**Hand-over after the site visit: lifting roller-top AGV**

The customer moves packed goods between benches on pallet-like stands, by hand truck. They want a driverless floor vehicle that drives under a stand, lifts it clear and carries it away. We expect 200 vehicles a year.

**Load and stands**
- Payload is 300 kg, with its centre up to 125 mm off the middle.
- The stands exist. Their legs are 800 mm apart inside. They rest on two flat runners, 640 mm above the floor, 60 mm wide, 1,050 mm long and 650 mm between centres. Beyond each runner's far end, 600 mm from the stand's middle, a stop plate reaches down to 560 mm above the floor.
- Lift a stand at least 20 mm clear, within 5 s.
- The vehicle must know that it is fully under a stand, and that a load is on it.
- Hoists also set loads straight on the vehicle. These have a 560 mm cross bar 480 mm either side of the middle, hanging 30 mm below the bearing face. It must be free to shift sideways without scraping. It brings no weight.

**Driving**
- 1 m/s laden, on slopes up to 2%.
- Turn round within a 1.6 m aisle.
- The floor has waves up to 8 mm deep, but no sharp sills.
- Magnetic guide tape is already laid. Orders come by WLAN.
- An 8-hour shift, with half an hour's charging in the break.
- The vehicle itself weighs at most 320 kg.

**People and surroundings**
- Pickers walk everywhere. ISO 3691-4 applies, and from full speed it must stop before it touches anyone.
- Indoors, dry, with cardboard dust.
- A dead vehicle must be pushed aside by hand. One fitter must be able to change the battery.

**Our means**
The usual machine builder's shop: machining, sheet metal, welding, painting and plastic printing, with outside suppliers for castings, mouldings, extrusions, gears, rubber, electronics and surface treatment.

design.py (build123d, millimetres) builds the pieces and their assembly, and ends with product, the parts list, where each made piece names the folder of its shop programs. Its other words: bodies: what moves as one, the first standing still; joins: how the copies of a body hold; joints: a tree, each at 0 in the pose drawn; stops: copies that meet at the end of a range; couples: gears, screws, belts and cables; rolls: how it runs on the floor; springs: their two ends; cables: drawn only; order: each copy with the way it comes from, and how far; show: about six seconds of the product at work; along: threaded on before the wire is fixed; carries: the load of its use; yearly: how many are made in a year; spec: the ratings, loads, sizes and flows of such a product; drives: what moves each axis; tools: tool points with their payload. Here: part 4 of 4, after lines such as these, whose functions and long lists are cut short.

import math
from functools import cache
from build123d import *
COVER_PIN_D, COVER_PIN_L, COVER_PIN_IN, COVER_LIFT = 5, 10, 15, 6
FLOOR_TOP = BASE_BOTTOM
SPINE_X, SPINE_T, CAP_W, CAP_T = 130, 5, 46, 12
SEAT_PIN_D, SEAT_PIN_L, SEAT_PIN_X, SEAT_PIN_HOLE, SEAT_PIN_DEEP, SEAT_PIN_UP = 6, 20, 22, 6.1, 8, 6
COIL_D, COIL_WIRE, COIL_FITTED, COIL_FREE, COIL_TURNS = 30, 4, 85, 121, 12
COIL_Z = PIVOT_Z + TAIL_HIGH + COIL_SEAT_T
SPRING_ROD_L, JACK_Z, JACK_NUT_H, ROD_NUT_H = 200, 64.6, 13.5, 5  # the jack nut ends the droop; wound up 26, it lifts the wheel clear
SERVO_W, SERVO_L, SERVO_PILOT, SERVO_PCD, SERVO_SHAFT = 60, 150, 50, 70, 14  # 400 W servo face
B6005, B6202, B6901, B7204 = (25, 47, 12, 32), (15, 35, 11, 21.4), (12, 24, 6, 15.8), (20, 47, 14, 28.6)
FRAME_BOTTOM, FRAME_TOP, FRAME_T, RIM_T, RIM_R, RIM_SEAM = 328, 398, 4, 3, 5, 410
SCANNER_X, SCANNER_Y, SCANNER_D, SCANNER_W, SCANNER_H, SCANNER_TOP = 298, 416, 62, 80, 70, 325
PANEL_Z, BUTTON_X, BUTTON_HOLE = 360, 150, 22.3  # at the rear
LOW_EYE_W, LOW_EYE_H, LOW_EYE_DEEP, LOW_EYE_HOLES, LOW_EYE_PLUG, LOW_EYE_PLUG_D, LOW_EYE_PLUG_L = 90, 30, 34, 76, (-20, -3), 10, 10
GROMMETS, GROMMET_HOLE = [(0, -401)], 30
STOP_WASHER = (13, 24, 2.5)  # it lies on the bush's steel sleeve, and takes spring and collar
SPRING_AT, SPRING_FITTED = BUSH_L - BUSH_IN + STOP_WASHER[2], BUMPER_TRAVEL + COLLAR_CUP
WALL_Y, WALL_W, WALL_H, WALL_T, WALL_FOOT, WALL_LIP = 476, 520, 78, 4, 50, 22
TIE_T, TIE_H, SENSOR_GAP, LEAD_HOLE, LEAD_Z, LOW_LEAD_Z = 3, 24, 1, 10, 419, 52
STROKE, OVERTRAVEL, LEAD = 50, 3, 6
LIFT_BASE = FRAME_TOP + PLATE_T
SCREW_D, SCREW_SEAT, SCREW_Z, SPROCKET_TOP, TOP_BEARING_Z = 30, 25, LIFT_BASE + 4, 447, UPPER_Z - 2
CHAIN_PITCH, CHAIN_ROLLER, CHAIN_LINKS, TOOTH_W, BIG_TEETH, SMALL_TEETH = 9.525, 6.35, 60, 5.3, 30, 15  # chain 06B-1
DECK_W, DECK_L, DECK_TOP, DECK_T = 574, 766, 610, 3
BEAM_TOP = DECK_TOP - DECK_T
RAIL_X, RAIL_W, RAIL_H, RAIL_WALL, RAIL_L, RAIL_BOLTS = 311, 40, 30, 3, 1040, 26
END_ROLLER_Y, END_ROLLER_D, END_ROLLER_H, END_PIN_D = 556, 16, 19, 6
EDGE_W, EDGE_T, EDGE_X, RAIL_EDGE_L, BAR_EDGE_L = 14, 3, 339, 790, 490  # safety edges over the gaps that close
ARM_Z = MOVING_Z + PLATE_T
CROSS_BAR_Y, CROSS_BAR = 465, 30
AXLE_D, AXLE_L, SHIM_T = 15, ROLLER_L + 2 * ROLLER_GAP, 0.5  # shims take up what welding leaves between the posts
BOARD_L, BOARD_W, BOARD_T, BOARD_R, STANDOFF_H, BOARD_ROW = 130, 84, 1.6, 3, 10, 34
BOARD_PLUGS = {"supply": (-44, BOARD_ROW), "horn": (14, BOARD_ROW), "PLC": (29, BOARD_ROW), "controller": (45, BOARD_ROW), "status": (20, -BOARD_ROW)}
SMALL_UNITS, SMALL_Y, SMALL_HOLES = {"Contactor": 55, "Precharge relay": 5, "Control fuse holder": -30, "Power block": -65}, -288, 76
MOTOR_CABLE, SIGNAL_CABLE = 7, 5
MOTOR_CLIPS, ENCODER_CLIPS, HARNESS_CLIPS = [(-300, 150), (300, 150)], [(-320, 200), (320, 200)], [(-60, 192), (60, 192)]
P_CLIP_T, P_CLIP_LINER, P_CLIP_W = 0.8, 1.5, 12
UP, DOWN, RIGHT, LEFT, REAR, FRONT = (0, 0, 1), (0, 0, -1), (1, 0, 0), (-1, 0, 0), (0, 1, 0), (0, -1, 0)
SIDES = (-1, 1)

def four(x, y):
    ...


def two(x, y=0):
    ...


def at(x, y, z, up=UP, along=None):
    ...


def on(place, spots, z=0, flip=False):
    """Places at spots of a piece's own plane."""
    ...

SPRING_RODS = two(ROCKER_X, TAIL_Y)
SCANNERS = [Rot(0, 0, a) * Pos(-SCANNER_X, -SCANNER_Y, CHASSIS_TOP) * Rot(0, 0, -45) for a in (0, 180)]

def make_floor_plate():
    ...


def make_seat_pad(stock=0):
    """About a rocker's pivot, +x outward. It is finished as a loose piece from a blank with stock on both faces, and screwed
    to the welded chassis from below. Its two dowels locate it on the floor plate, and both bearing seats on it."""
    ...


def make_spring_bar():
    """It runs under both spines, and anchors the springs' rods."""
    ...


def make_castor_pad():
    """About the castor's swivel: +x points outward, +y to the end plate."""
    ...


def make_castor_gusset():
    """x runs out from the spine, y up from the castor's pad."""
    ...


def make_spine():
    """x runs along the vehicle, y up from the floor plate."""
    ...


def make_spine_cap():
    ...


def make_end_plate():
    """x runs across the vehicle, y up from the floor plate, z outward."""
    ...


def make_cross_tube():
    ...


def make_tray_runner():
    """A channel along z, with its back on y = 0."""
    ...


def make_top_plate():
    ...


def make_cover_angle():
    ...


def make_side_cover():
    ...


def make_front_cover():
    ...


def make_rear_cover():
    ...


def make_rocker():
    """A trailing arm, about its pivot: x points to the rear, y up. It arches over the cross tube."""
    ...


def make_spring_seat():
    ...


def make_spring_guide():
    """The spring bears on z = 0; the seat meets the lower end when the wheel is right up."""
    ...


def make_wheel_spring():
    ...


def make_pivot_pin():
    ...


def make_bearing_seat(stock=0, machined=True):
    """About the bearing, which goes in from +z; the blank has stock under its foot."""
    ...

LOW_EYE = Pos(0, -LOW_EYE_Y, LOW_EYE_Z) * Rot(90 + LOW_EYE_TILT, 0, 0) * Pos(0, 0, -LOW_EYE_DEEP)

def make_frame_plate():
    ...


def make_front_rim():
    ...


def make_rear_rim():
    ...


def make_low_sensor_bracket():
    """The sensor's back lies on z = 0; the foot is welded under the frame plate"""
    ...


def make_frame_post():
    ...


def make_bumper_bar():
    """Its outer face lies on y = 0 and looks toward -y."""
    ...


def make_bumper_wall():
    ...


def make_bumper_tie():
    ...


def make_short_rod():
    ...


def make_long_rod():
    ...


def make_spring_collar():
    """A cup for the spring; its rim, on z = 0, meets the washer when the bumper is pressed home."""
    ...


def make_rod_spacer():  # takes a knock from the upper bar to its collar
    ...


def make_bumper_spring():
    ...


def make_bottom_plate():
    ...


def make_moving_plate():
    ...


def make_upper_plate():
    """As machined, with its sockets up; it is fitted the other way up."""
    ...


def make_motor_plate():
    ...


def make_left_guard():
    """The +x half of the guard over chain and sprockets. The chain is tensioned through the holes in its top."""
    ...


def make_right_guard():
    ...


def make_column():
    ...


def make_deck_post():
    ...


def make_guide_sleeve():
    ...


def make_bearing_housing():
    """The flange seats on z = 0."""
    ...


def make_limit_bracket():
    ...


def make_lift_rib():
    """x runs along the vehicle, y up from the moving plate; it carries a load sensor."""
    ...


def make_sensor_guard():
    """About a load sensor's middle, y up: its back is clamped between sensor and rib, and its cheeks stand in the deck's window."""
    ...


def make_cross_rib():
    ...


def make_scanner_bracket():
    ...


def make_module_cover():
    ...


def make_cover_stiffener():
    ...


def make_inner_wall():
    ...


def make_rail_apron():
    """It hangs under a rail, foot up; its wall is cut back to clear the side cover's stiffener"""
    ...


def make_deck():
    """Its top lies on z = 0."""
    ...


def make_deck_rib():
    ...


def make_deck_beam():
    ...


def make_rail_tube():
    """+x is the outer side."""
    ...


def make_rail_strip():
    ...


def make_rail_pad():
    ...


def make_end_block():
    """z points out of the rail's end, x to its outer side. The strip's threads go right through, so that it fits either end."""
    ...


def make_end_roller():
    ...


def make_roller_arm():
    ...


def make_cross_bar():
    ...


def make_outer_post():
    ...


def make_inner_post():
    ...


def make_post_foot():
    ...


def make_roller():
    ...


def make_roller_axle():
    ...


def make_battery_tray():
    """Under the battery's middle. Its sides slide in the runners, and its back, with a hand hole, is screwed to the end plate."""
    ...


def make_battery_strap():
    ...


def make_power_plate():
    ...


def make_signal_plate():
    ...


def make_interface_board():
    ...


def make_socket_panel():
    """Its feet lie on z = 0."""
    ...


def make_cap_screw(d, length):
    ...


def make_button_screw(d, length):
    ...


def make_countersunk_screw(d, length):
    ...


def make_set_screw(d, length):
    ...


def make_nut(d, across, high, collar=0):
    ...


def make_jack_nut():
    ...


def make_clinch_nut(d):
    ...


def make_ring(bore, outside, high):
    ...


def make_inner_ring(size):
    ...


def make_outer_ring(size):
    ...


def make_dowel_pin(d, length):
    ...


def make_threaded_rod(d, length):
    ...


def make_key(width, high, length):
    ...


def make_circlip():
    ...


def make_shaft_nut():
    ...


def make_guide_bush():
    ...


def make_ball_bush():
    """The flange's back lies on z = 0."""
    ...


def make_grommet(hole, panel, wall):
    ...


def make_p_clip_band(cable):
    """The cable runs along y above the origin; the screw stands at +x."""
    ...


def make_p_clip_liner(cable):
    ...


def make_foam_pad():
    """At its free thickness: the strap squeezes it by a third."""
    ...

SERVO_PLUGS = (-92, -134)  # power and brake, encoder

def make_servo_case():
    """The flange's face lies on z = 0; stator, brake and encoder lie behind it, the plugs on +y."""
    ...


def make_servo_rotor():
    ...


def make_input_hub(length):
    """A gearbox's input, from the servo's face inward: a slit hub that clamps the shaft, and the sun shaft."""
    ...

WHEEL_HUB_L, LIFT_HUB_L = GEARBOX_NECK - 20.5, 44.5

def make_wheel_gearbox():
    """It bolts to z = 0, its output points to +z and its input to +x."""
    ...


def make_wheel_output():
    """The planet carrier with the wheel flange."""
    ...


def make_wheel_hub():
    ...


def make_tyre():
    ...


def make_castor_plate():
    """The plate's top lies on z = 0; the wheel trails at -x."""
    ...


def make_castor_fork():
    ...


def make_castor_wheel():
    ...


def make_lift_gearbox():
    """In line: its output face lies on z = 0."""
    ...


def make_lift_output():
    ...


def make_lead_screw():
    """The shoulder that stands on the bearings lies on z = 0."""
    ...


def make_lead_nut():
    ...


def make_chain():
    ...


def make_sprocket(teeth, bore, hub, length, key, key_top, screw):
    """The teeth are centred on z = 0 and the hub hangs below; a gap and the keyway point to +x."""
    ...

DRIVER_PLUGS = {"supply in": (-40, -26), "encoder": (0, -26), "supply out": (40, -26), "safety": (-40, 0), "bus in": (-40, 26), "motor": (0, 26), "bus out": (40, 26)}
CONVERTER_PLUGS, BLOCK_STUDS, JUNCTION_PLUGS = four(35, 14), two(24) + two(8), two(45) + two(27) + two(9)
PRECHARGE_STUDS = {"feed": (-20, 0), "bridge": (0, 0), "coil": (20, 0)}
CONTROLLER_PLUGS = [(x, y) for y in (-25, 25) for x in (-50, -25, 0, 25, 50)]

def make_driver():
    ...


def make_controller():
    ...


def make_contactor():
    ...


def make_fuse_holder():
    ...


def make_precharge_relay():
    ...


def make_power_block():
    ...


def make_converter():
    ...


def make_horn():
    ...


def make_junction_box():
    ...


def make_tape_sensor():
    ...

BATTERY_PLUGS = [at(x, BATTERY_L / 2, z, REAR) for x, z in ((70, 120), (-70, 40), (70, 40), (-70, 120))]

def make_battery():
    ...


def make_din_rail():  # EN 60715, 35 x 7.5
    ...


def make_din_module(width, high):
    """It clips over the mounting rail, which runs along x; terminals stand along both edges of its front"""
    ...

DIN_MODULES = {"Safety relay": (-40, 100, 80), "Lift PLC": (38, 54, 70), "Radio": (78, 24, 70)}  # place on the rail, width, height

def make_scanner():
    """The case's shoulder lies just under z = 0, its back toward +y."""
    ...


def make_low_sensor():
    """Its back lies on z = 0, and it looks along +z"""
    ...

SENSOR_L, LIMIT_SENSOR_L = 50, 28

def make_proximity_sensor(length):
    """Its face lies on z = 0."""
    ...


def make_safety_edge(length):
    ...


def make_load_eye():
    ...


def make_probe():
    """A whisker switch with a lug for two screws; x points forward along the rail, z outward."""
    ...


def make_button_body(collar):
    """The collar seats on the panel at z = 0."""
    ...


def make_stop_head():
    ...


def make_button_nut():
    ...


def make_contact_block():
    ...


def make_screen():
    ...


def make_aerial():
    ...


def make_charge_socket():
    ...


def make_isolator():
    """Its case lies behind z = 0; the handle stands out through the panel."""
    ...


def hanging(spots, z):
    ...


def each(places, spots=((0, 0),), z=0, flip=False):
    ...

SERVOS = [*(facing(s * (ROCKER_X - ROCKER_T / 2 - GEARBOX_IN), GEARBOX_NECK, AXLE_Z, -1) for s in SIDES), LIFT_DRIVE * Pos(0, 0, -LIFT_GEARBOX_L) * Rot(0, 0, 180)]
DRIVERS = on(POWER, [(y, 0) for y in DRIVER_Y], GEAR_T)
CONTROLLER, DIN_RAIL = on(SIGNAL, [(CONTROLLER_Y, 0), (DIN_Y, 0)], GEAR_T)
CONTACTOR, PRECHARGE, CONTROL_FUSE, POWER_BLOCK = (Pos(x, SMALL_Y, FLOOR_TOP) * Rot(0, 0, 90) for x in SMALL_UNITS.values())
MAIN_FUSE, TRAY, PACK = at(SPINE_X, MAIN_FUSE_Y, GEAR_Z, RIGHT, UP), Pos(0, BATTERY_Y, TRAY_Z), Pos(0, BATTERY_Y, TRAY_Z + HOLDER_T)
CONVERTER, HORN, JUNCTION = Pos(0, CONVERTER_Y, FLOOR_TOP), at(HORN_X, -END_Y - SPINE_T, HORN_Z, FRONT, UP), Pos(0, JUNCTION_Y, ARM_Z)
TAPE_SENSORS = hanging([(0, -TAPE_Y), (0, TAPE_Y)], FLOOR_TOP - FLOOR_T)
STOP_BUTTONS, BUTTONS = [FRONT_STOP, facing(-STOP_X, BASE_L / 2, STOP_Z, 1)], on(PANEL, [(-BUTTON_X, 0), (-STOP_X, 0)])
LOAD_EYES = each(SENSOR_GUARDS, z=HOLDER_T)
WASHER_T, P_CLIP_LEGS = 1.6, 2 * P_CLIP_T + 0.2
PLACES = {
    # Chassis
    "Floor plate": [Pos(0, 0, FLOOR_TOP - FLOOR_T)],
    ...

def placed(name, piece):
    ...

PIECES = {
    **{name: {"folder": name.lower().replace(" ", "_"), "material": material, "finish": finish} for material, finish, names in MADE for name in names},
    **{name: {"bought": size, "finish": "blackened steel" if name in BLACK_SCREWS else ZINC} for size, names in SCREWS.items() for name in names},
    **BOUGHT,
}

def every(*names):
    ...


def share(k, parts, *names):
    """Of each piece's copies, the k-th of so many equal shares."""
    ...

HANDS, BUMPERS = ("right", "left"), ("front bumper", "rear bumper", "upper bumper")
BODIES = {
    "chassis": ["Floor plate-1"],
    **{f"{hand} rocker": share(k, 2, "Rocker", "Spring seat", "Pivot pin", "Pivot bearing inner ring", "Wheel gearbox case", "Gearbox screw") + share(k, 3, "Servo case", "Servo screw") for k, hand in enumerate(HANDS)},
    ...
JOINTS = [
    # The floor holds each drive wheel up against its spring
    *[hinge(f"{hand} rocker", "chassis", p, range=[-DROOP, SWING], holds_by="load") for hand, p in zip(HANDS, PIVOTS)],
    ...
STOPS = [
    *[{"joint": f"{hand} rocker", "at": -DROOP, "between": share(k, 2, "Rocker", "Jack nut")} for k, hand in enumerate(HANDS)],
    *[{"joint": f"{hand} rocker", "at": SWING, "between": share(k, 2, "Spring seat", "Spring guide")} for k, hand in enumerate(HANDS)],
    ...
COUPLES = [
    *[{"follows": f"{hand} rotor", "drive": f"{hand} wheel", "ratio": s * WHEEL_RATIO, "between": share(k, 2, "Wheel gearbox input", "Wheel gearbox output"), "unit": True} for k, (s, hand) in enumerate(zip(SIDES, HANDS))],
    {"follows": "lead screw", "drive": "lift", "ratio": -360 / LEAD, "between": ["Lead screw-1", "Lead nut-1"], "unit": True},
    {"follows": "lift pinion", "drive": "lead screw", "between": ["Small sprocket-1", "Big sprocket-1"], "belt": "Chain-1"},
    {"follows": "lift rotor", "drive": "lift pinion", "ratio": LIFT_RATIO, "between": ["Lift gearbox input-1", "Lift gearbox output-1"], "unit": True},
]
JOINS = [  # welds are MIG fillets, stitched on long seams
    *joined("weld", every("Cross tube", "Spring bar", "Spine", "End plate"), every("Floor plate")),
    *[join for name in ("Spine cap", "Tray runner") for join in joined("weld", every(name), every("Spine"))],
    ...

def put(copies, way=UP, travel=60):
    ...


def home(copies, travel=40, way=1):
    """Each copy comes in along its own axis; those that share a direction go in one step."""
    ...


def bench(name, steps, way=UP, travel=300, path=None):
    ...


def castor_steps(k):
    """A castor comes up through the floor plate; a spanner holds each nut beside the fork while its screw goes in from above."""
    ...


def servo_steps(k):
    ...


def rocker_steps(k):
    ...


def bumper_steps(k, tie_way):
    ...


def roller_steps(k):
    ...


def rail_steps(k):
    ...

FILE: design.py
def button_steps(body, nut, contacts):
    return [*home(body, 30), *home(nut, 20), *home(contacts, 20, -1)]


def cover_step(copy, way, travel):
    """It slides in high, and drops over its pins."""
    return {"put": [copy], "path": [[0, 0, COVER_LIFT], [travel * v for v in way]]}


LIFT_SCREW = [put(every("Lead screw", "Lead nut")), *home(every("Big key"), 10), put("Big sprocket-1", DOWN, 80), *home(every("Big set screw"), 20),
              *bench("screw bearings", [put("Bearing housing-1"), *[put(share(k, 2, "Thrust bearing inner ring", "Thrust bearing outer ring")) for k in range(2)], put("Circlip-1")], DOWN, 60),
              put("Shaft nut-1", DOWN, 20)]
LIFT_MOTOR = [put(every("Lift gearbox case", "Lift gearbox output", "Lift gearbox input")), *servo_steps(2), put("Motor plate-1"), *home(every("Lift gearbox screw")),
              *home(every("Small key"), 10), put("Small sprocket-1"), *home(every("Small set screw"), 20)]
CARRIAGE = [put("Moving plate-1"), put(every("Cross rib")), put(every("Lift rib")), *home(every("Sensor guard")), *home(every("Load sensor")), *home(every("Load sensor screw")),
            put(every("Guide sleeve"), UP, 100), *home(every("Sleeve screw")), *home(every("Guide bush")), put(every("Deck post")), *home(every("Post screw"))]
LIFT = [put("Bottom plate-1"), *bench("screw", LIFT_SCREW, travel=60), *home(every("Housing screw")), *bench("lift motor", LIFT_MOTOR),
        {"put": ["Chain-1"], "in_place": "wound"},
        *home(every("Motor plate screw")), put("Right guard-1", LEFT, 100), put("Left guard-1", RIGHT, 100), *home(every("Guard screw")),
        put(share(1, 2, "Signal clip band", "Signal clip liner")), put(every("Clip screw")[4:]), put(every("Column")), *home(share(0, 2, "Column screw")), *bench("carriage", CARRIAGE, travel=200), *home(every("Nut screw")),
        put(every("Top bearing inner ring", "Top bearing outer ring")), put("Upper plate-1"), *home(share(1, 2, "Column screw"))]
# In service: each cover comes off after its two screws in the slit, an end cover after its bumper bar too. The side covers
# open onto drivers, controls, servos, springs and wheels, the end covers onto the fuses. With the socket panel hung aside
# and its plugs pulled, the battery slides out to the rear on its tray. A stopped vehicle is pushed with the release button
# held; a dead one with the jack nuts wound up, on its castors alone.
# With the deck off, the chain is tensioned from above. With the lift raised and the front inner wall off too, the guard's
# halves and the chain come out, and then the lift's motor rises through the moving plate's window.
ORDER = [
    put("Floor plate-1"), put(every("Cross tube", "Spring bar")), put(every("Spine")), put(every("Castor pad", "Tray runner")), put(every("Castor gusset")), put(every("Spine cap")), *home(every("End plate")),
    *[step for k in range(2) for step in bench(f"seat pad {k + 1}", [put(share(k, 2, "Seat pad")), put(share(k, 2, "Seat pin"))])], *home(every("Pad screw"), 20),
    put(every("Cover pin")), *home(every("Plate grommet")), *bumper_steps(0, (RIGHT, 400)), *bumper_steps(1, (RIGHT, 400)), *[step for k in range(4) for step in castor_steps(k)],
    put(every("Spring rod")), *[put(every(name), UP, SPRING_ROD_L) for name in ("Rod nut", "Jack nut")],
    *bench("right rocker", rocker_steps(0)), *bench("left rocker", rocker_steps(1)), *home(every("Seat screw")),
    *[put(every(name), UP, 140) for name in ("Wheel spring", "Spring guide", "Spring nut")],
    put(every(*SMALL_UNITS, "Converter"), UP, 260), *home(every("Main fuse holder", "Horn")), *home(every("Unit screw")[:-2]),
    put(every("Motor clip band", "Motor clip liner") + share(0, 2, "Signal clip band", "Signal clip liner")), put(every("Clip screw")[:4]),
    *home(every("Tape sensor")), *home(every("Tape sensor screw")),
    *bench("power plate", [put("Power plate-1"), *home(every("Unit nut")[:6]), *home(every("Servo driver")), *home(every("Driver screw")[:6])], path=[[5, 0, 0], [0, 0, 130]]),
    *bench("signal plate", [put("Signal plate-1"), *home(every("Unit nut")[6:]), *home(every("Stand-off"), 20, -1), *home(every("Interface board")), *home(every("Board screw")), *home(every("Controller")), *home(every("Driver screw")[6:]),
                            *home(every("Mounting rail")), *home(every("Mounting rail screw")), *[put(f"{name}-1", REAR, 180) for name in reversed(DIN_MODULES)]], path=[[-5, 0, 0], [0, 0, 130]]), *home(every("Plate screw")),
    *bench("battery pack", [put("Battery tray-1"), *home(every("Tray nut")), put("Battery-1"), *bench("strap", [put("Battery strap-1"), put(every("Foam pad"), DOWN)], travel=200), *home(every("Strap screw"))], REAR, 600),
    *home(every("Tray screw")),
    *bench("socket panel", [put("Socket panel-1"), *home(every("Socket nut")), put("Isolator-1", FRONT), *home(every("Isolator screw")), put("Charge socket-1", REAR), *home(every("Socket screw"))], REAR, 40), *home(every("Panel screw")),
    *bench("top plate", [put("Top plate-1"), *home(share(0, 2, "Cover nut")), put(every("Cover angle")), *home(share(1, 2, "Cover nut")), *home(share(0, 2, "Cover screw")),
                         *[step for k in range(2) for step in bench(f"scanner bracket {k + 1}", [put(share(k, 2, "Scanner bracket")), *home(share(k, 2, "Scanner nut"), 20)], DOWN, 60)],
                         *home(share(1, 2, "Scanner screw")), put(every("Scanner"), DOWN, 80), *home(share(0, 2, "Scanner screw"))], travel=100), *home(every("Top plate screw")),
    cover_step("Side cover-1", LEFT, 100), cover_step("Side cover-2", RIGHT, 100), cover_step("Front cover-1", FRONT, 150), cover_step("Rear cover-1", REAR, 150), *home(share(1, 2, "Cover screw"), 15),
    put("Bumper bar-1", FRONT), put("Bumper bar-2", REAR), *home(every("Bar screw")[:4]),
    *bench("middle frame", [put("Frame plate-1"), put(every("Frame post", "Low sensor bracket"), DOWN), put("Front rim-1", DOWN), put("Rear rim-1", DOWN), put(every("Grommet")),
                            *home(every("Low sensor"), 70), *home(every("Low sensor screw"), 60),
                            *button_steps(every("Stop button body", "Stop button head"), every("Stop button nut"), every("Stop button contacts")),
                            *button_steps(every("Reset button", "Release button"), every("Reset button nut", "Release button nut"), every("Reset button contacts", "Release button contacts")),
                            put("Touch screen-1", REAR), *home(every("Screen screw")), put("Aerial-1", REAR), put("Sensor nut-9", FRONT, 20)], travel=100), *home(every("Frame bolt"), 130),
    *bench("lift", LIFT), *home(every("Lift bolt"), 310),
    *bench("limit sensors", [put("Limit bracket-1"), *home(every("Limit sensor")), *home(every("Sensor nut")[6:8])], LEFT, 200), *home(every("Limit bracket screw")),
    put("Junction box-1"), *home(every("Unit screw")[-2:]),
    *bench("upper bumper", [put("Bumper wall-1"), *home(every("Wall grommet")), *bumper_steps(2, (REAR, 60)), *home(every("Rod spacer")), put("Bumper bar-3", FRONT), *home(every("Bar screw")[4:])], travel=100), *home(every("Wall screw")),
    *[step for k in range(2) for step in bench(f"module cover {k + 1}", [put(share(k, 2, "Module cover")), put(share(k, 2, "Cover stiffener"))], travel=220)],
    put(every("Inner wall"), UP, 220), *home(every("Foot screw")),
    *bench("roller frame", [put(every("Roller arm")), put(every("Cross bar")), put(every("Inner post")), *home(every("Outer post")), put(every("Post foot")), put("Bar edge-1", DOWN),
                            *[step for k in range(4) for step in roller_steps(k)], put(every("Axle shim"), UP, 30), *home(every("Axle washer"), 10), *home(every("Axle screw"), 30)], travel=150), *home(every("Arm screw"), 60),
    *bench("deck frame", [put(every("Deck beam")), *rail_steps(0), *rail_steps(1), *home(every("Rail bolt"), 70)], travel=130), *home(every("Beam screw"), 50),
    *bench("deck", [put("Deck-1"), put(every("Deck rib"), DOWN)], travel=150), *home(every("Deck screw", "Small deck screw")),
]


# ---------------------------------------------------------------- cables
# Wiring
# 48 V rail: the battery's plus, 30 Ah and 60 A, runs through the 40 A fuse, the isolator and the contactor to the power
#   block, and its minus straight there. One two-core cable of 6 mm2 feeds the three servo drivers from the block in turn
#   (10 A each rated, the wheels' 30 A peak; the lift and the wheels never run together). The lift's driver is set to
#   10 A at most going up and 6 A going down, so that the lift may stall on its stops. The precharge relay, fed from behind the 5 A fuse,
#   bridges the contactor through 22 ohm for a second before it closes. The charge socket goes to the battery's own
#   charge port.
# 24 V rail: the converter, 6 A, is fed from before the contactor through the 5 A fuse, and returns to the block. It feeds
#   the safety relay, 3 A, and the interface board, which shares out to controller, PLC and horn behind a 3 A fuse.
# Each servo has a cable of 1.5 mm2 for its windings and brake, and one for its safety encoder, to its own driver, whose
#   safety card watches speed and direction. The drivers take their orders on the controller's CAN cable, and each has a
#   twelve-core safety cable of its own from the relay: a pair each for torque off, for the ramped stop, for creep (wheels)
#   or rise only (lift), for the card's safe answer, for the brake's release, and for the 24 V of logic and brake. So they
#   keep their encoders' counts through every stop.
# The safety relay feeds and reads, each on a cable of its own and on two channels: both scanners, the low sensor, the six
#   bumper sensors and both stop buttons, and through the junction box the three safety edges. With the drivers' answers,
#   reset, release, mirror contact and the controller's three requests it uses 41 of its 44 inputs; with the fields'
#   selection, contactor and precharge relay, 26 of its 28 outputs. No stop passes through the controller.
#   Something in a field: on the ramped-stop pair the drivers brake by themselves at 1.25 m/s2, and their cards cut the
#     torque and close the brakes at rest, or at once if the ramp isn't kept. The vehicle goes on by itself when the field
#     has been clear for 2 s. Laden, it stops from 1.05 m/s in 125 + 440 mm on the level, and in 850 down
#     a 2% slope with both drive wheels in hollows; the fields reach 1100 past the front bumpers.
#     The scanners look out 310 high. The low sensor's field fills the way under them, from 50 above the floor, and is
#     wider than the vehicle from 450 ahead: it finds a lying person, a pallet or a fork.
#   A safety edge under a rail or the front cross bar: the wheels lose their torque and are braked. The lift stops within
#     2 mm and keeps its torque, its card lets it only rise, and the PLC raises it 20. This latches until reset.
#   A bumper or a stop button: torque goes off and the contactor drops, its mirror contact is checked, and the brakes
#     close. This latches until the reset button is pressed. Held down, the release button opens the wheels' brakes alone.
#   The vehicle docks front first only. The controller asks; the relay sets creep, and cuts the front fields back only
#     while both wheels' cards answer that they are under 0.15 m/s. Laden, it then stops in 9 + 9 mm, of the 23 that a
#     tripped front bumper has left.
#   Backward the cards always hold each wheel to 0.15 m/s. Rails and roller posts stand 55 beyond the rear bumper, so the
#     rear field is never cut back: it reaches 200 past them, for a stop of 18 + 9 mm. The rear bumper is only for what
#     lies under the scanner's plane, and so passes under the rails.
# The controller feeds and reads the tape sensors, the screen, the radio and the battery's protection board, and reads the
#   scanners' ranges. The interface board tells it which of the relay's inputs tripped, and switches the horn.
# The PLC feeds and reads the lift's two limit sensors, and through the junction box both load sensors and the probe.
# P-clips hold the fixed end of each loop that moves. Along the runs, cable ties and edge trim are left out
BEND = 3.6  # radius, in diameters
RED, JET, ORANGE, GREY, GREEN, PURPLE, SAFETY = (f"{colour} rubber" for colour in ("#b3261e", "black", "#d9731a", "#77797c", "#2e7d4a", "#5b3f8f", "#d9c21a"))


def in_clip(spot, z, d):
    return at(*spot, z + P_CLIP_T + P_CLIP_LINER + d / 2, FRONT)


def run(start, way, end, body="chassis"):
    """Corners from one place to another. Each word of way is a straight run: its axis and where it ends, or a bare axis to come in line with the end."""
    corners = [start.position]
    for word in way.split():
        point, k = list(corners[-1]), "xyz".index(word[0])
        point[k] = float(word[1:]) if word[1:] else list(end.position)[k]
        corners.append(Vector(point))
    return body, corners, Plane(start).z_dir


def cable(d, finish, *runs):
    """The cable is tied down along each run, and hangs in a free loop from one run to the next."""
    through = []
    for body, corners, heading in runs:
        ways = [(b - a).normalized() for a, b in zip(corners, corners[1:])] or [heading]
        points = [(corners[0], ways[0])]
        for corner, before, after in zip(corners[1:], ways, ways[1:]):
            points += [(corner - before * BEND * d, before), (corner + after * BEND * d, after)]
        through += [[body, list(p), list(w)] for p, w in points + [(corners[-1], ways[-1])] * (len(corners) > 1)]
    return {"d": d, "finish": finish, "through": through}


def lead(d, finish, start, way, end, body="chassis"):
    return cable(d, finish, run(start, way, end, body))


def terminals(place, names, spots, z):
    return dict(zip(names, on(place, spots, z)))


BATTERY_AT = dict(zip(("plus", "minus", "charge", "data"), each([PACK * plug for plug in BATTERY_PLUGS], z=14)))
MAIN_FUSE_IN, MAIN_FUSE_OUT, CONTROL_FUSE_IN, CONTROL_FUSE_OUT = each([MAIN_FUSE, CONTROL_FUSE], two(20)[::-1], 42)
CONTACTOR_AT = {**terminals(CONTACTOR, ("out", "in", "bridge", "tap"), four(17, 14), 72), "coil": CONTACTOR * at(0, -26, 45, FRONT)}
PRECHARGE_AT = terminals(PRECHARGE, PRECHARGE_STUDS, PRECHARGE_STUDS.values(), 52)
BLOCK_AT = terminals(POWER_BLOCK, ("plus", "return", "drivers", "minus"), BLOCK_STUDS, 36)
CONVERTER_AT = terminals(CONVERTER, ("minus", "plus", "relay", "board"), CONVERTER_PLUGS, 50)
ISOLATOR_AT = each(PLACES["Isolator"], two(10), -45, flip=True)
DRIVER_AT = [terminals(driver, DRIVER_PLUGS, DRIVER_PLUGS.values(), 46) for driver in DRIVERS]
CONTROLLER_AT = terminals(CONTROLLER, ("rear tape", "rear scanner", "board", "front scanner", "front tape", "radio", "screen", "battery", "relay", "drivers"), CONTROLLER_PLUGS, 57)
BOARD_AT = terminals(PLACES["Interface board"][0], BOARD_PLUGS, BOARD_PLUGS.values(), BOARD_T)
RELAY_AT = terminals(PLACES["Safety relay"][0], ("supply", "status", "contactor", "precharge", "low sensor", *range(6), "front scanner", "rear scanner", "controller", "edges", "rear stop", "reset", "release", "front stop"),
                     [(x, y) for y in (-42, -33, 33, 42) for x in range(-26, 27, 13)], DIN_MODULES["Safety relay"][2] - 12)
DRIVE_SAFETY_AT = on(PLACES["Safety relay"][0], [(39, -42), (-39, -42), (-39, 42)], DIN_MODULES["Safety relay"][2] - 12)  # lift, right wheel, left wheel
PLC_AT, RADIO_AT = (on(PLACES[name][0], four(DIN_MODULES[name][1] / 4, 36), DIN_MODULES[name][2] - 12) for name in ("Lift PLC", "Radio"))
MOTOR_AT = [*([servo * at(s * 11, SERVO_W / 2 + 8, z, (s, 0, 0)) for z in SERVO_PLUGS] for s, servo in zip(SIDES, SERVOS)), [SERVOS[2] * at(0, SERVO_W / 2 + 18, z, REAR) for z in SERVO_PLUGS]]
BUTTON_AT = dict(zip(("front stop", "rear stop", "reset", "release"), each(STOP_BUTTONS + BUTTONS, [(5, 0)], -47, flip=True)))
SENSOR_AT, LIMIT_AT = each(PLACES["Proximity sensor"], z=SENSOR_L), each(PLACES["Limit sensor"], z=LIMIT_SENSOR_L)
SCANNER_AT, TAPE_AT = each(SCANNERS, two(14), -SCANNER_H - 2, flip=True), each(TAPE_SENSORS, flip=True)
JUNCTION_AT, LOAD_AT = on(JUNCTION, JUNCTION_PLUGS, 30), [eye * at(0, -25, 9, FRONT) for eye in LOAD_EYES]
EDGE_AT = [*hanging(two(EDGE_X, RAIL_EDGE_L / 2 - 10), BEAM_TOP - EDGE_T), at(10 - BAR_EDGE_L / 2, EDGE_W / 2 - CROSS_BAR_Y, ARM_Z - EDGE_T / 2, REAR)]
CHARGE_AT, SCREEN_AT, AERIAL_AT = (each(PLACES[name], z=z, flip=True)[0] for name, z in (("Charge socket", -30), ("Touch screen", -30), ("Aerial", -12)))
HORN_AT, PROBE_AT = HORN * at(0, 31, 13, REAR), PLACES["Docking probe"][0] * at(RAIL_L / 2 + 17, 10, 12, REAR)
LOW_EYE_AT, LOW_EYE_TIE, STOP_TIE = on(LOW_EYE, [LOW_EYE_PLUG], -LOW_EYE_PLUG_L, flip=True)[0], at(-45, -405, 382, LEFT), at(240, -405, PANEL_Z, LEFT)
MOTOR_TIES = [[in_clip(motor, FLOOR_TOP, MOTOR_CABLE), in_clip(encoder, FLOOR_TOP, SIGNAL_CABLE)] for motor, encoder in zip(MOTOR_CLIPS, ENCODER_CLIPS)]
TRUNK_AT, LOOP_TOPS = [JUNCTION * at(x, 17, 10, REAR) for x, y in two(30)], hanging(two(30, 335), 470)
LOOP_FEET = [in_clip(spot, LIFT_BASE, SIGNAL_CABLE) for spot in HARNESS_CLIPS]

CABLES = [
    lead(7, RED, BATTERY_AT["plus"], "y390 z170 y335 x200 z y x", MAIN_FUSE_IN),
    lead(7, RED, MAIN_FUSE_OUT, "x200 z270 y325 z x y", ISOLATOR_AT[1]),
    lead(7, RED, ISOLATOR_AT[0], "y390 z280 x y z", CONTACTOR_AT["in"]),
    lead(7, RED, CONTACTOR_AT["out"], "z135 y-365 x y z", BLOCK_AT["plus"]),
    lead(7, JET, BATTERY_AT["minus"], "y355 z280 x60 y z120 x z", BLOCK_AT["minus"]),
    lead(8, JET, BLOCK_AT["drivers"], "z115 x115 y x210 z x", DRIVER_AT[0]["supply in"]),
    lead(8, JET, DRIVER_AT[0]["supply out"], "x210 y x", DRIVER_AT[1]["supply in"]),
    lead(8, JET, DRIVER_AT[1]["supply out"], "x210 y x", DRIVER_AT[2]["supply in"]),
    lead(7, JET, BATTERY_AT["charge"], "y405 x-55 z225 x z y", CHARGE_AT),
    lead(4, RED, CONTACTOR_AT["bridge"], "z125 y-340 x y z", PRECHARGE_AT["bridge"]),
    lead(4, RED, CONTACTOR_AT["tap"], "z130 x0 y-305 x y z", CONTROL_FUSE_IN),
    lead(4, RED, CONTROL_FUSE_OUT, "z140 x y z", CONVERTER_AT["plus"]),
    lead(4, RED, CONTROL_FUSE_OUT * Pos(0, -4), "z105 x z", PRECHARGE_AT["feed"]),
    lead(4, JET, BLOCK_AT["return"], "z105 y x z", CONVERTER_AT["minus"]),
    lead(5, JET, CONVERTER_AT["board"], "z120 x-165 z170 y-15 z y x", BOARD_AT["supply"]),
    lead(5, JET, CONVERTER_AT["relay"], "z110 x-185 z y70 x-255 y x", RELAY_AT["supply"]),
    cable(7, ORANGE, run(MOTOR_AT[0][0], "", None, "right rocker"), run(MOTOR_TIES[0][0], "y117 z155 x-155 y60 z210 y-70 z135 y-140 x210 z y x", DRIVER_AT[1]["motor"])),
    cable(5, GREEN, run(MOTOR_AT[0][1], "", None, "right rocker"), run(MOTOR_TIES[0][1], "y135 z160 x-135 y-150 x220 z y x", DRIVER_AT[1]["encoder"])),
    cable(7, ORANGE, run(MOTOR_AT[1][0], "", None, "left rocker"), run(MOTOR_TIES[1][0], "y117 z y65 x210 y x", DRIVER_AT[2]["motor"])),
    cable(5, GREEN, run(MOTOR_AT[1][1], "", None, "left rocker"), run(MOTOR_TIES[1][1], "y z x", DRIVER_AT[2]["encoder"])),
    lead(7, ORANGE, MOTOR_AT[2][0], "y-290 x140 z185 y x215 z x", DRIVER_AT[0]["motor"]),
    lead(5, GREEN, MOTOR_AT[2][1], "y-245 z160 x205 z y x", DRIVER_AT[0]["encoder"]),
    lead(5, PURPLE, CONTROLLER_AT["drivers"], "x-220 z160 y-160 x220 y z x", DRIVER_AT[0]["bus in"]),
    lead(5, PURPLE, DRIVER_AT[0]["bus out"], "x200 y x", DRIVER_AT[1]["bus in"]),
    lead(5, PURPLE, DRIVER_AT[1]["bus out"], "x200 y x", DRIVER_AT[2]["bus in"]),
    lead(6, SAFETY, DRIVE_SAFETY_AT[0], "x-265 y-155 z140 x205 z y x", DRIVER_AT[0]["safety"]),
    lead(6, SAFETY, DRIVE_SAFETY_AT[1], "x-250 z270 y-165 z150 x225 z y x", DRIVER_AT[1]["safety"]),
    lead(6, SAFETY, DRIVE_SAFETY_AT[2], "x-260 y-165 z140 x240 z y x", DRIVER_AT[2]["safety"]),
    cable(5, SAFETY, run(LOW_EYE_AT, "", None), run(LOW_EYE_TIE, "x-235 y z x", RELAY_AT["low sensor"])),
    lead(4, SAFETY, RELAY_AT["contactor"], "x-230 z250 y-150 z150 x120 z y x", CONTACTOR_AT["coil"]),
    lead(3, SAFETY, RELAY_AT["precharge"], "x-215 z165 y140 x-135 z100 y-190 x y z", PRECHARGE_AT["coil"]),
    lead(4, SAFETY, RELAY_AT["rear stop"], "x-235 z x y", BUTTON_AT["rear stop"]),
    lead(4, SAFETY, RELAY_AT["reset"], "x-220 z305 y375 x z y", BUTTON_AT["reset"]),
    lead(4, SAFETY, RELAY_AT["release"], "x-220 z315 y370 x140 z x y", BUTTON_AT["release"]),
    cable(4, SAFETY, run(BUTTON_AT["front stop"], "", None), run(STOP_TIE, "x-220 y z x", RELAY_AT["front stop"])),
    lead(4, SAFETY, SCANNER_AT[0], "z200 y-360 z y x", RELAY_AT["front scanner"]),
    lead(4, SAFETY, SCANNER_AT[2], "z195 y350 x185 y-170 z160 x-195 z190 y60 x-250 z y x", RELAY_AT["rear scanner"]),
    lead(3, SAFETY, SENSOR_AT[0], "y-468 z52 y-330 x-105 z170 x-135 y255 x-215 z y x", RELAY_AT[0]),
    lead(3, SAFETY, SENSOR_AT[1], "y-468 z52 y-370 z80 x-120 y290 x-220 z y x", RELAY_AT[1]),
    lead(3, SAFETY, SENSOR_AT[2], "y468 z52 y295 z80 x-220 z220 y z x", RELAY_AT[2]),
    lead(3, SAFETY, SENSOR_AT[3], "y468 z52 y300 z80 x-220 z225 y z x", RELAY_AT[3]),
    lead(3, JET, SENSOR_AT[4], "y-516 z419 y-440 x20 y-400 x-5 z385 y-370 x-225 z300 y140 z y x", RELAY_AT[4]),
    lead(3, JET, SENSOR_AT[5], "y-516 z419 y-450 x40 y-395 x0 z380 y-365 x-225 z310 y195 z240 y z x", RELAY_AT[5]),
    cable(5, SAFETY, run(TRUNK_AT[0], "y z", LOOP_TOPS[0], "lift"), run(LOOP_FEET[0], "y135 z300 y x-220 z x", RELAY_AT["edges"])),
    lead(3, JET, EDGE_AT[0], "z570 x-280 y310 x y z", JUNCTION_AT[0], "lift"),
    lead(3, JET, EDGE_AT[1], "z570 x285 y310 x y z", JUNCTION_AT[1], "lift"),
    lead(3, JET, EDGE_AT[2], "y-390 z535 x-260 y260 x y z", JUNCTION_AT[2], "lift"),
    lead(4, SAFETY, CONTROLLER_AT["relay"], "x-230 y120 x-260 y150 z225 x-220 z y x", RELAY_AT["controller"]),
    lead(4, GREY, RELAY_AT["status"], "x-240 z240 y z x", BOARD_AT["status"]),
    lead(4, GREY, BOARD_AT["controller"], "x-220 y z x", CONTROLLER_AT["board"]),
    lead(4, GREY, BOARD_AT["PLC"], "x-220 y z x", PLC_AT[1]),
    lead(3, GREY, BOARD_AT["horn"], "x-185 z y-290 x100 y x", HORN_AT),
    lead(4, GREY, CONTROLLER_AT["front scanner"], "x-230 y z175 x z", SCANNER_AT[1]),
    lead(4, GREY, CONTROLLER_AT["rear scanner"], "x-210 z170 y-175 z120 x140 y-130 z185 y350 x y z", SCANNER_AT[3]),
    lead(4, GREY, CONTROLLER_AT["front tape"], "x-210 z115 x-115 y x z", TAPE_AT[0]),
    lead(4, GREY, CONTROLLER_AT["rear tape"], "x-210 y110 z55 y290 x y z", TAPE_AT[1]),
    lead(4, GREY, CONTROLLER_AT["screen"], "x-210 y115 z x y", SCREEN_AT),
    lead(4, GREY, CONTROLLER_AT["battery"], "x-210 z215 y-130 z180 x-140 y330 x-110 y370 z y340 x y", BATTERY_AT["data"]),
    lead(4, GREY, CONTROLLER_AT["radio"], "x-215 z225 y z x", RADIO_AT[3]),
    lead(3, JET, RADIO_AT[2], "x-205 y170 z x y", AERIAL_AT),
    cable(5, GREY, run(TRUNK_AT[1], "y z", LOOP_TOPS[1], "lift"), run(LOOP_FEET[1], "y z375 x-210 z x", PLC_AT[2])),
    lead(3, JET, LIMIT_AT[0], "x-240 y150 z y x", PLC_AT[3]),
    lead(3, JET, LIMIT_AT[1], "x-240 y160 z y x", PLC_AT[0]),
    lead(3, JET, LOAD_AT[0], "z535 y260 x y z", JUNCTION_AT[5], "lift"),
    lead(3, JET, LOAD_AT[1], "z535 y250 x y z", JUNCTION_AT[4], "lift"),
    lead(3, JET, PROBE_AT, "z570 y-390 x285 y260 x y z", JUNCTION_AT[3], "lift"),
]


if __name__ == "__main__":
    assembly = Compound(children=[
        *placed("Floor plate", make_floor_plate()),  # Floor plate
        *placed("Cross tube", make_cross_tube()),  # Cross tube
        *placed("Spine", make_spine()),  # Spine
        *placed("Spine cap", make_spine_cap()),  # Spine cap
        *placed("End plate", make_end_plate()),  # End plate
        *placed("Seat pad", make_seat_pad()),  # Seat pad
        *placed("Pad screw", make_cap_screw(8, 16)),  # Pad screw
        *placed("Spring bar", make_spring_bar()),  # Spring bar
        *placed("Castor pad", make_castor_pad()),  # Castor pad
        *placed("Castor gusset", make_castor_gusset()),  # Castor gusset
        *placed("Tray runner", make_tray_runner()),  # Tray runner
        *placed("Top plate", make_top_plate()),  # Top plate
        *placed("Cover angle", make_cover_angle()),  # Cover angle
        *placed("Cover nut", make_clinch_nut(5)),  # Cover nut
        *placed("Top plate screw", make_button_screw(6, 12)),  # Top plate screw
        *placed("Side cover", make_side_cover()),  # Side cover
        *placed("Front cover", make_front_cover()),  # Front cover
        *placed("Rear cover", make_rear_cover()),  # Rear cover
        *placed("Cover screw", make_button_screw(5, 10)),  # Cover screw
        *placed("Cover pin", make_dowel_pin(COVER_PIN_D, COVER_PIN_L)),  # Cover pin
        *placed("Rocker", make_rocker()),  # Rocker
        *placed("Spring seat", make_spring_seat()),  # Spring seat
        *placed("Spring rod", make_threaded_rod(10, SPRING_ROD_L)),  # Spring rod
        *placed("Rod nut", make_nut(10, 16, ROD_NUT_H)),  # Rod nut
        *placed("Jack nut", make_jack_nut()),  # Jack nut
        *placed("Wheel spring", make_wheel_spring()),  # Wheel spring
        *placed("Spring guide", make_spring_guide()),  # Spring guide
        *placed("Spring nut", make_nut(10, 16, 8.4, 3)),  # Spring nut
        *placed("Pivot pin", make_pivot_pin()),  # Pivot pin
        *placed("Pivot bearing inner ring", make_inner_ring(B6005)),  # Pivot bearing inner ring
        *placed("Pivot bearing outer ring", make_outer_ring(B6005)),  # Pivot bearing outer ring
        *placed("Bearing seat", make_bearing_seat()),  # Bearing seat
        *placed("Seat screw", make_cap_screw(8, 25)),  # Seat screw
        *placed("Seat pin", make_dowel_pin(SEAT_PIN_D, SEAT_PIN_L)),  # Seat pin
        *placed("Wheel gearbox case", make_wheel_gearbox()),  # Wheel gearbox case
        *placed("Wheel gearbox output", make_wheel_output()),  # Wheel gearbox output
        *placed("Wheel gearbox input", make_input_hub(WHEEL_HUB_L)),  # Wheel gearbox input
        *placed("Gearbox screw", make_cap_screw(8, 35)),  # Gearbox screw
        *placed("Clamp screw", make_cap_screw(4, 12)),  # Clamp screw
        *placed("Servo case", make_servo_case()),  # Servo case
        *placed("Servo rotor", make_servo_rotor()),  # Servo rotor
        *placed("Servo screw", make_cap_screw(5, 16)),  # Servo screw
        *placed("Wheel hub", make_wheel_hub()),  # Wheel hub
        *placed("Tyre", make_tyre()),  # Tyre
        *placed("Wheel screw", make_cap_screw(8, 25)),  # Wheel screw
        *placed("Castor plate", make_castor_plate()),  # Castor plate
        *placed("Castor fork", make_castor_fork()),  # Castor fork
        *placed("Castor wheel", make_castor_wheel()),  # Castor wheel
        *placed("Castor screw", make_cap_screw(8, 25)),  # Castor screw
        *placed("Castor nut", make_nut(8, 13, 6.8, 2.4)),  # Castor nut
        *placed("Bumper bar", make_bumper_bar()),  # Bumper bar
        *placed("Bar screw", make_button_screw(6, 16)),  # Bar screw
        *placed("Bumper wall", make_bumper_wall()),  # Bumper wall
        *placed("Wall screw", make_cap_screw(5, 10)),  # Wall screw
        *placed("Wall grommet", make_grommet(LEAD_HOLE, WALL_T, 2.5)),  # Wall grommet
        *placed("Plate grommet", make_grommet(LEAD_HOLE, SPINE_T, 2.5)),  # Plate grommet
        *placed("Ball bush", make_ball_bush()),  # Ball bush
        *placed("Bush screw", make_cap_screw(4, 10)),  # Bush screw
        *placed("Short rod", make_short_rod()),  # Short rod
        *placed("Long rod", make_long_rod()),  # Long rod
        *placed("Bumper tie", make_bumper_tie()),  # Bumper tie
        *placed("Tie screw", make_cap_screw(6, 16)),  # Tie screw
        *placed("Stop washer", make_ring(*STOP_WASHER)),  # Stop washer
        *placed("Bumper spring", make_bumper_spring()),  # Bumper spring
        *placed("Spring collar", make_spring_collar()),  # Spring collar
        *placed("Rod spacer", make_rod_spacer()),  # Rod spacer
        *placed("Collar set screw", make_set_screw(4, 5)),  # Collar set screw
        *placed("Proximity sensor", make_proximity_sensor(SENSOR_L)),  # Proximity sensor
        *placed("Limit sensor", make_proximity_sensor(LIMIT_SENSOR_L)),  # Limit sensor
        *placed("Sensor nut", make_nut(12, 15, 2.5)),  # Sensor nut
        *placed("Battery tray", make_battery_tray()),  # Battery tray
        *placed("Tray nut", make_clinch_nut(4)),  # Tray nut
        *placed("Tray screw", make_cap_screw(5, 8)),  # Tray screw
        *placed("Battery", make_battery()),  # Battery
        *placed("Battery strap", make_battery_strap()),  # Battery strap
        *placed("Foam pad", make_foam_pad()),  # Foam pad
        *placed("Strap screw", make_cap_screw(4, 8)),  # Strap screw
        *placed("Contactor", make_contactor()),  # Contactor
        *placed("Precharge relay", make_precharge_relay()),  # Precharge relay
        *placed("Power block", make_power_block()),  # Power block
        *placed("Main fuse holder", make_fuse_holder()),  # Main fuse holder
        *placed("Control fuse holder", make_fuse_holder()),  # Control fuse holder
        *placed("Converter", make_converter()),  # Converter
        *placed("Horn", make_horn()),  # Horn
        *placed("Junction box", make_junction_box()),  # Junction box
        *placed("Unit screw", make_cap_screw(5, 10)),  # Unit screw
        *placed("Motor clip band", make_p_clip_band(MOTOR_CABLE)),  # Motor clip band
        *placed("Motor clip liner", make_p_clip_liner(MOTOR_CABLE)),  # Motor clip liner
        *placed("Signal clip band", make_p_clip_band(SIGNAL_CABLE)),  # Signal clip band
        *placed("Signal clip liner", make_p_clip_liner(SIGNAL_CABLE)),  # Signal clip liner
        *placed("Clip screw", make_button_screw(5, 8)),  # Clip screw
        *placed("Tape sensor", make_tape_sensor()),  # Tape sensor
        *placed("Tape sensor screw", make_button_screw(5, 20)),  # Tape sensor screw
        *placed("Power plate", make_power_plate()),  # Power plate
        *placed("Signal plate", make_signal_plate()),  # Signal plate
        *placed("Unit nut", make_clinch_nut(4)),  # Unit nut
        *placed("Plate screw", make_cap_screw(5, 10)),  # Plate screw

        *placed("Servo driver", make_driver()),  # Servo driver
        *placed("Controller", make_controller()),  # Controller
        *placed("Driver screw", make_cap_screw(4, 8)),  # Driver screw
        *placed("Mounting rail", make_din_rail()),  # Mounting rail
        *placed("Mounting rail screw", make_button_screw(4, 6)),  # Mounting rail screw
        *placed("Safety relay", make_din_module(*DIN_MODULES["Safety relay"][1:])),  # Safety relay
        *placed("Lift PLC", make_din_module(*DIN_MODULES["Lift PLC"][1:])),  # Lift PLC
        *placed("Radio", make_din_module(*DIN_MODULES["Radio"][1:])),  # Radio
        *placed("Stand-off", make_ring(3, 4.2, STANDOFF_H)),  # Stand-off
        *placed("Interface board", make_interface_board()),  # Interface board
        *placed("Board screw", make_cap_screw(3, 6)),  # Board screw
        *placed("Socket panel", make_socket_panel()),  # Socket panel
        *placed("Panel screw", make_cap_screw(5, 8)),  # Panel screw
        *placed("Charge socket", make_charge_socket()),  # Charge socket
        *placed("Socket nut", make_clinch_nut(3)),  # Socket nut
        *placed("Socket screw", make_button_screw(3, 8)),  # Socket screw
        *placed("Isolator", make_isolator()),  # Isolator
        *placed("Isolator screw", make_button_screw(4, 10)),  # Isolator screw
        *placed("Scanner", make_scanner()),  # Scanner
        *placed("Scanner bracket", make_scanner_bracket()),  # Scanner bracket
        *placed("Scanner nut", make_clinch_nut(4)),  # Scanner nut
        *placed("Scanner screw", make_button_screw(4, 10)),  # Scanner screw
        *placed("Frame plate", make_frame_plate()),  # Frame plate
        *placed("Front rim", make_front_rim()),  # Front rim
        *placed("Rear rim", make_rear_rim()),  # Rear rim
        *placed("Frame post", make_frame_post()),  # Frame post
        *placed("Frame bolt", make_cap_screw(10, 120)),  # Frame bolt
        *placed("Grommet", make_grommet(GROMMET_HOLE, FRAME_T, 4)),  # Grommet
        *placed("Low sensor bracket", make_low_sensor_bracket()),  # Low sensor bracket
        *placed("Low sensor", make_low_sensor()),  # Low sensor
        *placed("Low sensor screw", make_cap_screw(4, 40)),  # Low sensor screw
        *placed("Stop button body", make_button_body(11)),  # Stop button body
        *placed("Stop button head", make_stop_head()),  # Stop button head
        *placed("Stop button nut", make_button_nut()),  # Stop button nut
        *placed("Stop button contacts", make_contact_block()),  # Stop button contacts
        *placed("Reset button", make_button_body(11)),  # Reset button
        *placed("Reset button nut", make_button_nut()),  # Reset button nut
        *placed("Reset button contacts", make_contact_block()),  # Reset button contacts
        *placed("Release button", make_button_body(11)),  # Release button
        *placed("Release button nut", make_button_nut()),  # Release button nut
        *placed("Release button contacts", make_contact_block()),  # Release button contacts
        *placed("Touch screen", make_screen()),  # Touch screen
        *placed("Screen screw", make_button_screw(3, 8)),  # Screen screw
        *placed("Aerial", make_aerial()),  # Aerial
        *placed("Bottom plate", make_bottom_plate()),  # Bottom plate
        *placed("Lift bolt", make_cap_screw(10, 130)),  # Lift bolt
        *placed("Bearing housing", make_bearing_housing()),  # Bearing housing
        *placed("Housing screw", make_cap_screw(6, 20)),  # Housing screw
        *placed("Thrust bearing inner ring", make_inner_ring(B7204)),  # Thrust bearing inner ring
        *placed("Thrust bearing outer ring", make_outer_ring(B7204)),  # Thrust bearing outer ring
        *placed("Circlip", make_circlip()),  # Circlip
        *placed("Lead screw", make_lead_screw()),  # Lead screw
        *placed("Lead nut", make_lead_nut()),  # Lead nut
        *placed("Shaft nut", make_shaft_nut()),  # Shaft nut
        *placed("Big key", make_key(8, 7, 20)),  # Big key
        *placed("Big sprocket", make_sprocket(BIG_TEETH, SCREW_SEAT, 50, 22, 8, 15.8, 6)),  # Big sprocket
        *placed("Big set screw", make_set_screw(6, 12)),  # Big set screw
        *placed("Motor plate", make_motor_plate()),  # Motor plate
        *placed("Motor plate screw", make_cap_screw(6, 16)),  # Motor plate screw
        *placed("Lift gearbox case", make_lift_gearbox()),  # Lift gearbox case
        *placed("Lift gearbox output", make_lift_output()),  # Lift gearbox output
        *placed("Lift gearbox input", make_input_hub(LIFT_HUB_L)),  # Lift gearbox input
        *placed("Lift gearbox screw", make_cap_screw(5, 16)),  # Lift gearbox screw
        *placed("Small key", make_key(5, 5, 20)),  # Small key
        *placed("Small sprocket", make_sprocket(SMALL_TEETH, SERVO_SHAFT, 34, 25, 5, 9.3, 5)),  # Small sprocket
        *placed("Small set screw", make_set_screw(5, 10)),  # Small set screw
        *placed("Chain", make_chain()),  # Chain
        *placed("Right guard", make_right_guard()),  # Right guard
        *placed("Left guard", make_left_guard()),  # Left guard
        *placed("Guard screw", make_button_screw(5, 10)),  # Guard screw
        *placed("Column", make_column()),  # Column
        *placed("Column screw", make_cap_screw(10, 25)),  # Column screw
        *placed("Upper plate", make_upper_plate()),  # Upper plate
        *placed("Top bearing inner ring", make_inner_ring(B6202)),  # Top bearing inner ring
        *placed("Top bearing outer ring", make_outer_ring(B6202)),  # Top bearing outer ring
        *placed("Moving plate", make_moving_plate()),  # Moving plate
        *placed("Lift rib", make_lift_rib()),  # Lift rib
        *placed("Cross rib", make_cross_rib()),  # Cross rib
        *placed("Nut screw", make_cap_screw(6, 25)),  # Nut screw
        *placed("Guide sleeve", make_guide_sleeve()),  # Guide sleeve
        *placed("Guide bush", make_guide_bush()),  # Guide bush
        *placed("Sleeve screw", make_cap_screw(6, 20)),  # Sleeve screw
        *placed("Deck post", make_deck_post()),  # Deck post
        *placed("Post screw", make_cap_screw(10, 30)),  # Post screw
        *placed("Limit bracket", make_limit_bracket()),  # Limit bracket
        *placed("Limit bracket screw", make_cap_screw(5, 10)),  # Limit bracket screw
        *placed("Sensor guard", make_sensor_guard()),  # Sensor guard
        *placed("Load sensor", make_load_eye()),  # Load sensor
        *placed("Load sensor screw", make_cap_screw(4, 25)),  # Load sensor screw
        *placed("Module cover", make_module_cover()),  # Module cover
        *placed("Cover stiffener", make_cover_stiffener()),  # Cover stiffener
        *placed("Inner wall", make_inner_wall()),  # Inner wall
        *placed("Foot screw", make_button_screw(5, 8)),  # Foot screw
        *placed("Roller arm", make_roller_arm()),  # Roller arm
        *placed("Cross bar", make_cross_bar()),  # Cross bar
        *placed("Outer post", make_outer_post()),  # Outer post
        *placed("Inner post", make_inner_post()),  # Inner post
        *placed("Post foot", make_post_foot()),  # Post foot
        *placed("Bar edge", make_safety_edge(BAR_EDGE_L)),  # Bar edge
        *placed("Arm screw", make_cap_screw(6, 50)),  # Arm screw
        *placed("Roller", make_roller()),  # Roller
        *placed("Roller axle", make_roller_axle()),  # Roller axle
        *placed("Roller bearing inner ring", make_inner_ring(B6901)),  # Roller bearing inner ring
        *placed("Roller bearing outer ring", make_outer_ring(B6901)),  # Roller bearing outer ring
        *placed("Axle shim", make_ring(6.06, 12, SHIM_T)),  # Axle shim
        *placed("Axle washer", make_ring(6.4, 18, WASHER_T)),  # Axle washer
        *placed("Axle screw", make_button_screw(6, 25)),  # Axle screw
        *placed("Deck beam", make_deck_beam()),  # Deck beam
        *placed("Beam screw", make_countersunk_screw(10, 45)),  # Beam screw
        *placed("Rail tube", make_rail_tube()),  # Rail tube
        *placed("Rail strip", make_rail_strip()),  # Rail strip
        *placed("Strip screw", make_countersunk_screw(5, 16)),  # Strip screw
        *placed("Rail edge", make_safety_edge(RAIL_EDGE_L)),  # Rail edge
        *placed("Rail apron", make_rail_apron()),  # Rail apron
        *placed("Apron screw", make_button_screw(5, 8)),  # Apron screw
        *placed("Rail pad", make_rail_pad()),  # Rail pad
        *placed("Rail bolt", make_cap_screw(8, 20)),  # Rail bolt
        *placed("End block", make_end_block()),  # End block
        *placed("End pin", make_dowel_pin(END_PIN_D, RAIL_H)),  # End pin
        *placed("End roller", make_end_roller()),  # End roller
        *placed("Block screw", make_button_screw(6, 16)),  # Block screw
        *placed("Docking probe", make_probe()),  # Docking probe
        *placed("Deck", make_deck()),  # Deck
        *placed("Deck rib", make_deck_rib()),  # Deck rib
        *placed("Deck screw", make_countersunk_screw(8, 25)),  # Deck screw
        *placed("Small deck screw", make_countersunk_screw(4, 12)),  # Small deck screw
    ])

PAYLOAD_KG = 300
product = {
    "name": "Lifting roller-top AGV",
    "yearly": 200,
    "pieces": PIECES,
    "bodies": BODIES,
    "joins": JOINS,
    "joints": JOINTS,
    "stops": STOPS,
    "couples": COUPLES,
    "drives": [  # 1.27 N m at 3000 rpm: through 30:1 at 90% to a wheel; through 10:1, 2:1 and the screw to the lift, whose peak its driver's 10 A limit sets
        *[{"joint": f"{hand} wheel", "by": share(k, 3, "Servo case", "Servo rotor"), "rated": 34, "peak": 100, "speed": 600, "brake": True} for k, hand in enumerate(HANDS)],
        {"joint": "lift", "by": share(2, 3, "Servo case", "Servo rotor"), "rated": 5300, "peak": 8400, "speed": 15, "brake": True},
    ],
    "tools": [{"on": "Deck-1", "at": [0, 0, DECK_TOP], "payload_kg": PAYLOAD_KG}],  # the load lies on the six rail pads, round this point
    "rolls": {"along": list(FRONT), "wheels": [*[[f"{hand} wheel", f"Tyre-{k + 1}"] for k, hand in enumerate(HANDS)], *[[f"castor {k + 1}", f"Castor wheel-{k + 1}"] for k in range(4)]]},
    "springs": [
        *[{"copy": copy, "from": ["chassis", list(p.position)], "to": [BUMPERS[k // 2], list((p * Pos(0, 0, SPRING_FITTED)).position)]} for k, (copy, p) in enumerate(zip(every("Bumper spring"), PLACES["Bumper spring"]))],
        *[{"copy": copy, "from": [f"{hand} rocker", [*spot, COIL_Z]], "to": ["chassis", [*spot, COIL_Z + COIL_FITTED]]} for hand, copy, spot in zip(HANDS, every("Wheel spring"), SPRING_RODS)],
    ],
    "cables": CABLES,
    "order": ORDER,
    "carries": [{"on": every("Rail pad"), "newtons": round(PAYLOAD_KG * 9.81)}],
    "show": [
        {"move": {"roll": 500}, "seconds": 1.2},
        {"move": {"lift": STROKE}, "seconds": 1.8},
        {"move": {"roll": 0}, "seconds": 1.2},
        {"move": {"lift": 0}, "seconds": 1.8},
    ],
    "spec": {"grams": 250000, "volts": 48, "watts": 1000, "run_hours": 8},
}
